Line crews hang conductors from strings of disc insulators. The lowest disc ends in a ball pin, and the conductor clamp ends in a fork with a cross pin. We need a socket eye, the line fitting that joins the two.

A fitter works at height, often in gloves. The ball must go in and out sideways without any part being taken off the fitting. A lock must hold the ball when the string goes slack. It must stay on the fitting, hold itself open or shut, and be worked from outside with a hook or pliers while the ball is in place. Line tension always acts along the ball pin.

The fitting hangs in rain and sun with no upkeep except inspection. We expect to need 100,000 a year.

| Item | Target or limit |
|---|---|
| Failing load, fixed by the string's rating | at least 70 kN |
| Working tension | up to 28 kN |
| Mass | at most 0.75 kg |
| Width across the ball's entry direction | at most 60 mm |
| Ball seat to clamp pin, under load | at most 85 mm |
| Reach from load axis, lock open | at most 80 mm |
| Force to open the lock, IEC 60372 | 25 to 250 N |
| Pull on the open lock without it coming out | 250 N |
| Life outdoors, ISO 9223 class C3 | 30 years |

| Neighbour | Fixed sizes, mm, after any coating |
|---|---|
| Ball, IEC 60120 size 16 | shank 17; head 33.3 across, 13.4 high |
| Socket, IEC 60120 size 16B | neck 19.2 to 20.8; entry and chamber at least 34.5 wide; entry 17 to 18.6 high; chamber at least 25 high; seat radius 23 |
| Clamp | 16 pin; fork gap 18; fork ears reach 30 past the pin's centre, and its throat is clear for 30 the other way |
| Clamp interchange | hole 20 to 20.5; thickness in the fork 15.5 to 16.5 |

---

## What the ball and the fork settle

The load path is short: ball, seat, socket walls, eye, pin. It must carry 70 kN once and up to 28 kN in service. The lock must stay out of this path.

The socket works by a drop. The ball slides in at entry level, then line tension draws it into a deeper seat. If something fills the space this opens, the ball cannot return to the entry. So the lock only has to block a slack ball.

I set heights from the outer face of the lips, with the fitting standing on them. In service it hangs the other way up. The inner floor is at 30.5 mm, the crown of the entry at 12.5 and the crown of the seat at 5. The drop is 7.5 mm.

## One piece from ball to pin

| Choice | Option | Verdict |
|---|---|---|
| Body | Iron cast round a core | Chosen: one core forms the mouth, undercut seat and lock recess |
| | Forged steel, then milled | The seat lies 7.5 mm deeper than the entry, behind the lips. A cutter would have to reach in through the mouth on every piece |
| | Socket welded to a flat eye | Puts a weld under 70 kN in every piece |
| Eye plate | Flat faces square to the clamp pin, pin square to the ball's entry | Chosen: mouth and rear window both lie on the mould's parting, so the core is carried at both ends |
| | Turned a quarter | The parting would run across the entry, with the mouth in one mould half and the window in the other |
| Lock | W-shaped strip clip | Chosen: long, soft legs |
| | Split pin of half-round wire, 8 mm | Too stiff, see below |
| | Loose cross pin | Comes off in the fitter's hand |

## Sizing the eye and the socket walls

The tongue is 16 mm thick and 44 mm wide at its round end, with a 20.25 mm hole that leaves room for zinc. Edge draft takes a little off the mean width, so the section beside the hole is about 2 × 11.5 × 16 = 368 mm². At 70 kN that is 190 MPa; at 28 kN it is 76 MPa. Beyond the hole, 13.1 mm of metal gives 70,000 / (2 × 13.1 × 16) = 167 MPa in shear.

Ductile iron GJS-450-10 yields at about 310 MPa and stretches 10%. Grey iron of 250 MPa strength would crack: the edge of a pin-loaded hole sees at least twice the mean, or 380 MPa. Ductile iron yields there and spreads the load.

The block is 54 mm wide, which leaves side walls of about 9 mm. The parts of them in front of the load axis alone give 2 × 9 × 24 = 432 mm², or 162 MPa direct. Bending comes on top. Each lip is therefore deep where it joins the wall: 13 mm at the seat, thinning to 7.4 mm at the neck before its edges are rounded. The floor is about 8 mm thick beside the tongue. I estimate 0.8% plastic strain at the worst spot at 70 kN, still to be proved by pulling.

The eye centre is 76.5 mm up. The root fillet ends at about 43 mm. With the pin at the near side of its hole, at 74.4 mm, the fork's 30 mm ears stop at 44.4 mm and clear the fillet. The tongue then ends 25.6 mm past the pin's centre, inside the 30 mm throat.

## A clip that blocks the ball but lets it in

At entry level the ball leaves 18 − 13.4 = 4.6 mm to the floor. An 8 mm high strip on edge overlaps that by 3.4 mm. For the smallest head the standard allows, I estimate at least 2 mm.

The standard's window for such a clip is 15 to 17 mm wide and 8.7 to 10.3 mm high. Mine is 16 by 10, and 9.7 high at its sides because of draft. Two round jaws, 4 mm thick, edge it.

The clip has two inner legs under the ball, a loop at each side near the mouth, and two outer legs that spring against the jaws:

- **Shut:** the shoulders measure 20.8 mm across and sit on the inner side of the 16 mm window. Tails, 23.2 mm across, stop on the outside of the jaws.
- **Opening:** a hook in the 6 mm eye draws the clip. The 45° shoulders squeeze the legs by (20.8 − 16) / 2 = 2.4 mm a side.
- **Open:** after 35.8 mm the waists of the legs sit round the jaws. The loops, 27.8 mm across, come up on lands on the jaws' inner side. They lie 16.86 mm from the load axis; the head's radius is 16.65 mm.

I estimate about 50 N to draw it, and 27 to 197 N over the window's limits and normal bending error. Force follows thickness cubed. Strip of 1.0 mm would drop the low end to 27 × 0.58 = 16 N, and 1.5 mm would raise the high end to 197 × 1.95 = 384 N. Both miss 25 to 250 N, so the strip is 1.2 mm.

The same sum rules out the split pin. A half-round leg of 4 mm radius has 0.11 × 4⁴ = 28 mm⁴ against the strip's 1.15 mm⁴, 24 times as stiff. At equal length and shoulder angle, 250 N would bend it only 2.4 × 5 / 24 = 0.5 mm a side, while the permitted window width varies by 1 mm a side.

Under a hard pull the knees of the inner legs meet, so the loops cannot fold through the window.

## Shapes the foundry and the former need

| Piece | Material | Process | What it asks of the shape |
|---|---|---|---|
| Body | Ductile iron GJS-450-10 | Green sand casting round one shell core, eye drilled, hot-dip galvanised | Parting in the tongue's middle plane; 4° on tongue edges, 3° on shoulders, 1° on floor, sill and latch face; open cavity that drains |
| W-clip | Stainless 304, half hard, yield 760 MPa | Round-edged strip bent and cropped on a CNC former, stress relieved, tumbled, passivated | One strip width; inside radii from 1.8 mm, 1.5 thicknesses; blank 234 mm |

At 100,000 a year, patterns, a core box and a programmed former are all well used. The thick lips are fed through the thinner floor, so each gets a chill in the mould. Behind the recess for the loops the wall is 4 mm; the loops are bent tight to keep that much.

Nothing is bought finished. Ball, clamp and pin belong to their own products.

## Putting the clip in

1. Clear zinc runs from seat, window and eye, and gauge the socket.
2. Feed the clip in through the mouth, eye first, until the eye is through the window.
3. Squeeze the outer legs 3.7 mm a side with pliers through the neck slot. Push until the tails spring out behind the jaws.
4. Work the clip both ways with a test ball.

## Check against the brief

| Target | Verdict |
|---|---|
| 70 kN failing load | To be tested; 190 MPa beside the eye, some local yielding expected |
| 28 kN working tension | To be tested with the above; 76 MPa beside the eye |
| Mass 0.75 kg | Met: 85 cm³ × 7.1 g/cm³ + 18 g of clip = 0.62 kg |
| Width 60 mm | Met: 54 mm |
| Seat to pin 85 mm | Met: 71.5 + 2 of pin play = 73.5 mm |
| Reach 80 mm, lock open | Met: 34.2 + 35.9 = 70.1 mm |
| Lock force 25 to 250 N | To be tested; the low estimate has only 2 N in hand |
| 250 N on the open lock | To be tested; estimated 650 MPa against 760 yield |
| 30 years in C3 | To be tested; 85 µm mean zinc / 2.1 µm a year = 40 years, less where the clip rubs |
| Ball and socket sizes | Met as drawn less zinc: neck 19.8 to 20.2, entry 35.3 by 17.8, chamber 25.3 high, seat radius 22.9 for a nominal 23; gauge after coating |
| Clamp sizes | Met as drawn with zinc: hole 20.1, tongue 16.2 mm; the hole has under 0.1 mm in hand, so gauge it after coating. The tongue has 0.3 mm, less than sand castings commonly scatter; before release the foundry must show it can hold that, or the faces must be pressed to size |
| 100,000 a year | Processes suit it; not costed |

Trade-offs I accept:

- The open clip clears the largest head by only 0.2 mm, so loop shape and jaw position need gauging.
- The clip does not shut itself. The fitter must push it home.
- A seated ball tilts sideways only about 3° before its shank meets the neck. The clamp pin allows larger swings only front to rear.

One point is still open. The tongue root and the web between the marking panels freeze late, at about the same time as the feeder's neck. The feeding must be worked out before the patterns are made, and the neck thickened if it freezes too soon. The first castings should be cut open there and through the lips.

design.py (build123d, millimetres) builds the pieces and their assembly, and ends with product, the parts list, where each made piece names the folder of its shop programs. Its other words: bodies: what moves as one, the first standing still; joints: a tree, each at 0 in the pose drawn; holds_by: the pair that keeps a setting, or hand, or load; stops: copies that meet at the end of a range; followers: pushed along until they touch; order: each copy with the way it comes from, and how far; show: about six seconds of the product at work; stands: false if it is held, hung or bolted down; mounted: what a wall, door or bench holds; part_of: the larger machine; limbs: a latch, tab or flap that bends as part of its piece; carries: the load of its use; yearly: how many are made in a year; spec: the ratings, loads, sizes and flows of such a product; aside: pushed off its place meanwhile; tools: tool points with their payload.

FILE: design.py
"""Socket eye for overhead lines, size 16B, 70 kN: a galvanised iron body and its W-clip.

It is drawn on its lips, the other way up from how it hangs. Z is the load axis,
the ball enters along +Y, and mould and core box part on X = 0.
"""
from math import cos, radians, sqrt, tan

from build123d import *


# Block
BLOCK_R = 27  # half the width, and the radius of the rear
BLOCK_H = 39
MOUTH_Y = -25
MOUTH_FLAT = 13  # half width; where the core forms the upper rim, draft would lock it in its box
MOUTH_FALL = 0.5  # beyond that the face falls back, for draft
SHOULDER_SLOPE = 3
FOOT_R = 13
EDGE_R = 4
MOUTH_EDGE_R = 2.5

# Socket: IEC 60120 size 16B, with room for the zinc
FLOOR_Z = 30.5
NECK_W = 20
ROOM_W = 35.5
CHAMBER_EASE = 0.4  # the chamber and the slot's round end are this much wider
ENTRY_H = 18  # floor to the crown of the lips' arc
CHAMBER_H = 25.5  # floor to the crown of the seat
SEAT_R = 23
BLEND_R = 3
FLOOR_R = 5
STEP_R = 2  # where the lips step down to the seat
CORE_DRAFT = 1  # on floor, sill and latch face

# Window and recess for the W-clip in the rear wall; width, height, latch face and recess width to IEC 60120 size 16B
WINDOW_W = 16
WINDOW_H = 10  # at the parting; 9.5 at the jaws, over the zinc
WINDOW_R = 1  # along roof and sill
JAW_R = 2  # thinner than the clip's bends are wide, for the zinc and the casting's scatter
LATCH_Y = 23.9  # the outside of the jaws, on which the clip's tails stop
RECESS_W = 34  # 33 over its rounded corners and the zinc
RECESS_Y = 7  # where it is widest
RECESS_BACK = 3.4  # the land behind each jaw, on which a loop stops
RECESS_R = 3.2  # the wall behind it is 4 thick

# Tongue and eye: for the clevis of a 70 kN clamp with a 16 mm pin
TONGUE_T = 16
TONGUE_R = 22
TONGUE_Z = 78  # centre of the round end
TONGUE_TAPER = 5
TONGUE_DRAFT = 4
TONGUE_EDGE_R = 1
ROOT_R = 4
EYE_D = 20.25  # 20 over the zinc
EYE_Z = 76.5
EYE_CHAMFER = 0.5

# Sunken marking panel
PANEL_FOOT = (14, 45)  # half width and height of its lower corners
PANEL_HORN = (15, 63)  # and of its upper ones
PANEL_DIP_Z = 57  # its upper edge dips under the eye
PANEL_CORNER_R = 2.5
PANEL_DEPTH = 2.2
PANEL_DRAFT = 30
PANEL_EDGE_R = 1

# Dressed stub of the gate, on the tongue's front edge
STUB_Z = 60.5
STUB_L = 20
STUB_W = 9
STUB_H = 0.1

# W-clip, for the 25 to 250 N of IEC 60372: about 50 N draw it, 25 N push it home, and 250 N on its stop stress it to 650 MPa
CLIP_T = 1.2
CLIP_H = 8  # a 16B socket needs 7.9 at least
CLIP_R = 2.2  # inside the bends
LOOP_R = 1.8  # tightened at the tip, so that a wall thick enough to cast stays behind the drawn loop
CLIP_EYE_R = 3
CLIP_Y = BLOCK_R + 2 * CLIP_EYE_R + CLIP_T / 2  # apex of the eye when locked: its hole stands clear of the rear wall
CLIP_Z = FLOOR_Z - (WINDOW_H + CLIP_H) / 2
CLIP_TRAVEL = 35.8  # from locked to coupling, where the loops lie outside the 33.3 of the ball's head
CLIP_ENDS = (-0.2, CLIP_TRAVEL + 0.1)  # where the tails and the loops come up hard
CLIP_PRELOAD = {  # degrees by which these bends stand further out when free
    "neck": 1.5,  # the waist grips the jaws with 6 N in the coupling position
    "waist": 5,  # the tails press on them with 10 N when locked
}
NECK_ANGLE = 25
KNEE_ANGLE = 40
FLARE_ANGLE = 60
FRONT_R = 10
HOOK_ANGLE = 85  # the back of the loop lies flat behind the jaw
LEG_ANGLE = 4.5
SHOULDER_ANGLE = 45
CLIP_RUN = {  # one half, from the middle outward: a bend in degrees, its inside radius, then a straight
    "eye": (-90 - NECK_ANGLE, CLIP_EYE_R, 3.3),  # takes the hook or pliers that draw the clip, and the thumb that pushes it home
    "neck": (NECK_ANGLE, CLIP_R, 35.9),  # the inner leg lies under the ball and keeps it in its seat
    "knee": (KNEE_ANGLE, CLIP_R, 7.2),  # under a hard pull the knees meet, and keep the loops behind the jaws
    "front": (FLARE_ANGLE - KNEE_ANGLE, FRONT_R, 0),
    "loop": (180 - FLARE_ANGLE + HOOK_ANGLE, LOOP_R, 1.2),
    "waist": (-HOOK_ANGLE - LEG_ANGLE, CLIP_R, 30.7),  # holds the clip in the coupling position
    "shoulder": (LEG_ANGLE + SHOULDER_ANGLE, CLIP_R, 1.2),  # holds the clip locked
    "tail": (-SHOULDER_ANGLE - 90, CLIP_R, 1.5),  # hooks round the jaw and stops the clip going further in
}

# The clip's outer legs as springs
LEGS = {"left leg": -1, "right leg": 1}
LEG_X = (6, 16)
LEG_ROOT_X, LEG_ROOT_Y = 7.4, -13.3
LEG_SWING = 4.8  # in use, over the shoulders
LEG_SQUEEZE = 3.7  # once, by pliers through the neck slot, to pass the tails through the window


def tongue_half_width(z):
    return TONGUE_R / cos(radians(TONGUE_TAPER)) - (TONGUE_Z - z) * tan(radians(TONGUE_TAPER))


STUB_PLANE = Plane((0, -tongue_half_width(STUB_Z), STUB_Z), x_dir=(1, 0, 0), z_dir=(0, -1, -tan(radians(TONGUE_TAPER))))
FLOOR_PLANE = Plane((0, 0, FLOOR_Z)).rotated((0, CORE_DRAFT, 0))
SILL_PLANE = Plane((0, 0, FLOOR_Z - WINDOW_H)).rotated((0, -CORE_DRAFT, 0))


def socket_section(height, ease=0):
    """Half the socket's section, from the floor out through the neck."""
    centre = FLOOR_Z - height + SEAT_R
    wall, lip = [(x, centre - sqrt(SEAT_R**2 - x**2)) for x in ((ROOM_W + ease) / 2, (NECK_W + ease) / 2)]
    with BuildSketch(Plane.XZ) as section:
        with BuildLine():
            Polyline(lip, (lip[0], -FOOT_R), (0, -FOOT_R), (0, FLOOR_Z + 1), (wall[0], FLOOR_Z + 1), wall)
            RadiusArc(wall, lip, SEAT_R)
        make_face()
        fillet([v for v in section.vertices() if 0 < v.Y < FLOOR_Z], BLEND_R)
    return section.sketch


def half_socket():
    """The room for the ball: the entry, then the deeper chamber with its spherical seat."""
    with BuildPart() as room:
        extrude(socket_section(ENTRY_H), amount=1 - MOUTH_Y, dir=(0, -1, 0))
        revolve(socket_section(CHAMBER_H, CHAMBER_EASE).rotate(Axis.Z, -90), Axis.Z, 180)
        fillet(room.edges().filter_by(GeomType.BSPLINE), STEP_R)
        split(bisect_by=FLOOR_PLANE, keep=Keep.BOTTOM)
        fillet(room.edges().sort_by_distance((ROOM_W / 2, MOUTH_Y / 2, FLOOR_Z))[0], FLOOR_R)
    return room.part


def half_window(reach=1):
    """The room for the clip: the recess that takes its loops, and the window with its round jaw, to reach past the rear wall."""
    with BuildPart() as room:
        with BuildSketch(Plane.XY.offset(FLOOR_Z + 1)) as plan:
            with BuildLine():
                jaw = CenterArc((WINDOW_W / 2 + JAW_R, LATCH_Y - JAW_R), JAW_R, 90 + CORE_DRAFT, 90 - CORE_DRAFT + HOOK_ANGLE)
                latch = PolarLine(jaw @ 0, (RECESS_W - WINDOW_W) / 2 - JAW_R, CORE_DRAFT)
                back = PolarLine(jaw @ 1, RECESS_BACK, direction=jaw % 1)
                start = (RECESS_W / 2, RECESS_Y)
                Polyline(back @ 1, start, (NECK_W / 2, 0), (0, 0), (0, BLOCK_R + reach), (RECESS_W / 2, BLOCK_R + reach), latch @ 1)
            make_face()
            fillet([plan.vertices().sort_by_distance(corner)[0] for corner in (back @ 1, start)], RECESS_R)
        extrude(amount=-WINDOW_H - 2)
        split(bisect_by=FLOOR_PLANE, keep=Keep.BOTTOM)
        split(bisect_by=SILL_PLANE)
        fillet([face.edges().sort_by_distance(jaw @ 0.5)[0] for face in room.faces().sort_by(SortBy.AREA)[-2:]], WINDOW_R)
    return room.part


def half_tongue():
    with BuildPart() as tongue:
        with BuildSketch(Plane.YZ):
            with BuildLine():
                end = CenterArc((0, TONGUE_Z), TONGUE_R, -TONGUE_TAPER, 180 + 2 * TONGUE_TAPER)
                root = (FLOOR_Z + BLOCK_H) / 2
                Polyline(end @ 1, (-tongue_half_width(root), root), (tongue_half_width(root), root), end @ 0)
            make_face()
        extrude(amount=TONGUE_T / 2, taper=TONGUE_DRAFT)
        fillet(tongue.faces().sort_by(Axis.X)[-1].edges().sort_by(Axis.Z)[1:], TONGUE_EDGE_R)

        # Marking panel
        with BuildSketch(Plane.YZ.offset(TONGUE_T / 2)) as panel:
            with BuildLine():
                horn, foot = [(-y, z) for y, z in (PANEL_HORN, PANEL_FOOT)]
                Polyline(horn, foot, PANEL_FOOT, PANEL_HORN)
                ThreePointArc(PANEL_HORN, (0, PANEL_DIP_Z), horn)
            make_face()
            fillet(panel.vertices(), PANEL_CORNER_R)
        extrude(amount=-PANEL_DEPTH, taper=PANEL_DRAFT, mode=Mode.SUBTRACT)
        rim, bottom = tongue.faces().filter_by(Plane.YZ).sort_by(Axis.X, reverse=True)[:2]
        fillet(rim.inner_wires()[0].edges() + bottom.edges(), PANEL_EDGE_R)
    return tongue.part


def make_casting():
    """The body before its eye is drilled. One half is drawn, and mirrored at the parting."""
    with BuildPart() as body:
        # Block
        with BuildSketch():
            with BuildLine():
                Polyline((0, BLOCK_R), (0, MOUTH_Y), (MOUTH_FLAT, MOUTH_Y))
                face = TangentArc((MOUTH_FLAT, MOUTH_Y), (BLOCK_R, MOUTH_Y + MOUTH_FALL), tangent=(1, 0))
                Line(face @ 1, (BLOCK_R, 0))
                RadiusArc((BLOCK_R, 0), (0, BLOCK_R), -BLOCK_R)
            make_face()
        extrude(amount=BLOCK_H + 1)
        split(bisect_by=Plane((0, 0, BLOCK_H)).rotated((0, SHOULDER_SLOPE, 0)), keep=Keep.BOTTOM)
        fillet([e for e in body.edges().group_by(Axis.Z)[0] if e.center().X > 1], FOOT_R)
        corner = body.edges().filter_by(Axis.Z).group_by(Axis.X)[-1].sort_by(Axis.Y)[0]
        fillet([corner, *(e for e in body.faces().sort_by(Axis.Z)[-1].edges() if e.center().X > 1)], EDGE_R)

        # Socket, its rim rounded from the neck round the mouth; recess and window
        add(half_socket(), mode=Mode.SUBTRACT)
        fillet(body.edges().sort_by_distance((NECK_W / 3, NECK_W / 3, 0))[0], MOUTH_EDGE_R)
        add(half_window(), mode=Mode.SUBTRACT)

        # Tongue
        add(half_tongue())
        fillet([e for e in body.edges(Select.NEW) if e.center().X > 1], ROOT_R)
        mirror(about=Plane.YZ)

        # Stub of the gate
        with BuildSketch(STUB_PLANE.offset(STUB_H)):
            SlotOverall(STUB_L, STUB_W, rotation=90)
        extrude(amount=-1, taper=-45)
    return body.part


def make_body():
    with BuildPart() as body:
        add(make_casting())
        with Locations(*[Plane((side * TONGUE_T / 2, 0, EYE_Z), z_dir=(side, 0, 0)) for side in (1, -1)]):
            CounterSinkHole(EYE_D / 2, EYE_D / 2 + EYE_CHAMFER, TONGUE_T, counter_sink_angle=90)
    return body.part


def clip_line():
    """Half the middle line of the strip, from the apex of the eye to the tip of a tail."""
    with BuildLine() as line:
        at, heading = Vector(0, 0), Vector(1, 0)
        for angle, radius, straight in CLIP_RUN.values():
            bend = JernArc(at, heading, radius + CLIP_T / 2, angle)
            heading = bend % 1
            at = (PolarLine(bend @ 1, straight, direction=heading) if straight else bend) @ 1
    return line.line


def make_w_clip():
    """Strip on edge, as fitted."""
    with BuildPart() as clip:
        with BuildSketch():
            trace(clip_line(), line_width=CLIP_T)
            mirror(about=Plane.YZ)
        extrude(amount=CLIP_H)
    return clip.part


if __name__ == "__main__":
    assembly = Compound(children=[
        Location((0, 0, 0)) * make_body(),  # Body-1
        Location((0, CLIP_Y, CLIP_Z)) * make_w_clip(),  # W-clip-1
    ])

product = {
    "name": "Socket eye, size 16B, 70 kN",
    "yearly": 100000,
    "pieces": {
        "Body": {"folder": "body", "material": "ductile iron", "finish": "zinc steel"},
        # Cold-rolled half hard, yield 760 MPa
        "W-clip": {"folder": "w_clip", "material": "stainless steel 304", "finish": "stainless steel"},
    },
    "bodies": {"body": ["Body-1"], "clip": ["W-clip-1"]},
    "joints": [{"name": "unlock", "type": "slide", "on": "body", "moves": "clip", "at": [0, LATCH_Y, CLIP_Z + CLIP_H / 2], "axis": [0, 1, 0],
                "range": list(CLIP_ENDS), "holds_by": ["W-clip-1", "Body-1"]}],
    "stops": [{"joint": "unlock", "at": end, "between": [part, "Body-1"]} for end, part in zip(CLIP_ENDS, ("right leg", "W-clip-1"))],  # the tail, the loop
    # Each outer leg follows its jaw of the window. The whole W flexes, inner legs and eye too
    "limbs": [{"name": name, "of": "W-clip-1", "box": [[min(side * x for x in LEG_X), LEG_ROOT_Y - CLIP_Y, -1], [max(side * x for x in LEG_X), 0, CLIP_H + 1]],
               "at": [side * LEG_ROOT_X, LEG_ROOT_Y, CLIP_Z + CLIP_H / 2], "axis": [0, 0, side], "range": [0, LEG_SWING]} for name, side in LEGS.items()],
    "followers": [{"joint": name, "between": [name, "Body-1"], "toward": -1} for name in LEGS],
    "order": [{"put": ["W-clip-1"]},
              {"put": ["Body-1"], "from": [0, 1, 0], "travel": 65, "aside": {name: [-side * LEG_SQUEEZE, 0, 0] for name, side in LEGS.items()}}],
    "show": [{"move": {"unlock": CLIP_TRAVEL}, "seconds": 3}, {"move": {"unlock": 0}, "seconds": 3}],
    "carries": [{"on": ["Body-1"], "newtons": 28000, "way": [0, 0, 1]}],  # greatest working tension, the failing load over 2.5
    "stands": False,
    "mounted": ["Body-1"],  # it hangs on the insulator's ball, on which it is free to turn and tilt
    "part_of": "insulator string of an overhead line",
    "spec": {"mates": [["Body-1", "socket 16"]],  # form B: it takes the same ball, but only the tall 16B clip
             "swap": {"pull": [0, 1, 0], "grip": "Body-1", "release": "unlock", "live": False, "tools": True},
             "loads": [{"on": "Body-1", "newtons": 70000, "way": [0, 0, 1], "at": [0, 0, EYE_Z + EYE_D / 2]}],  # rated failing load
             "grams": 625},
}
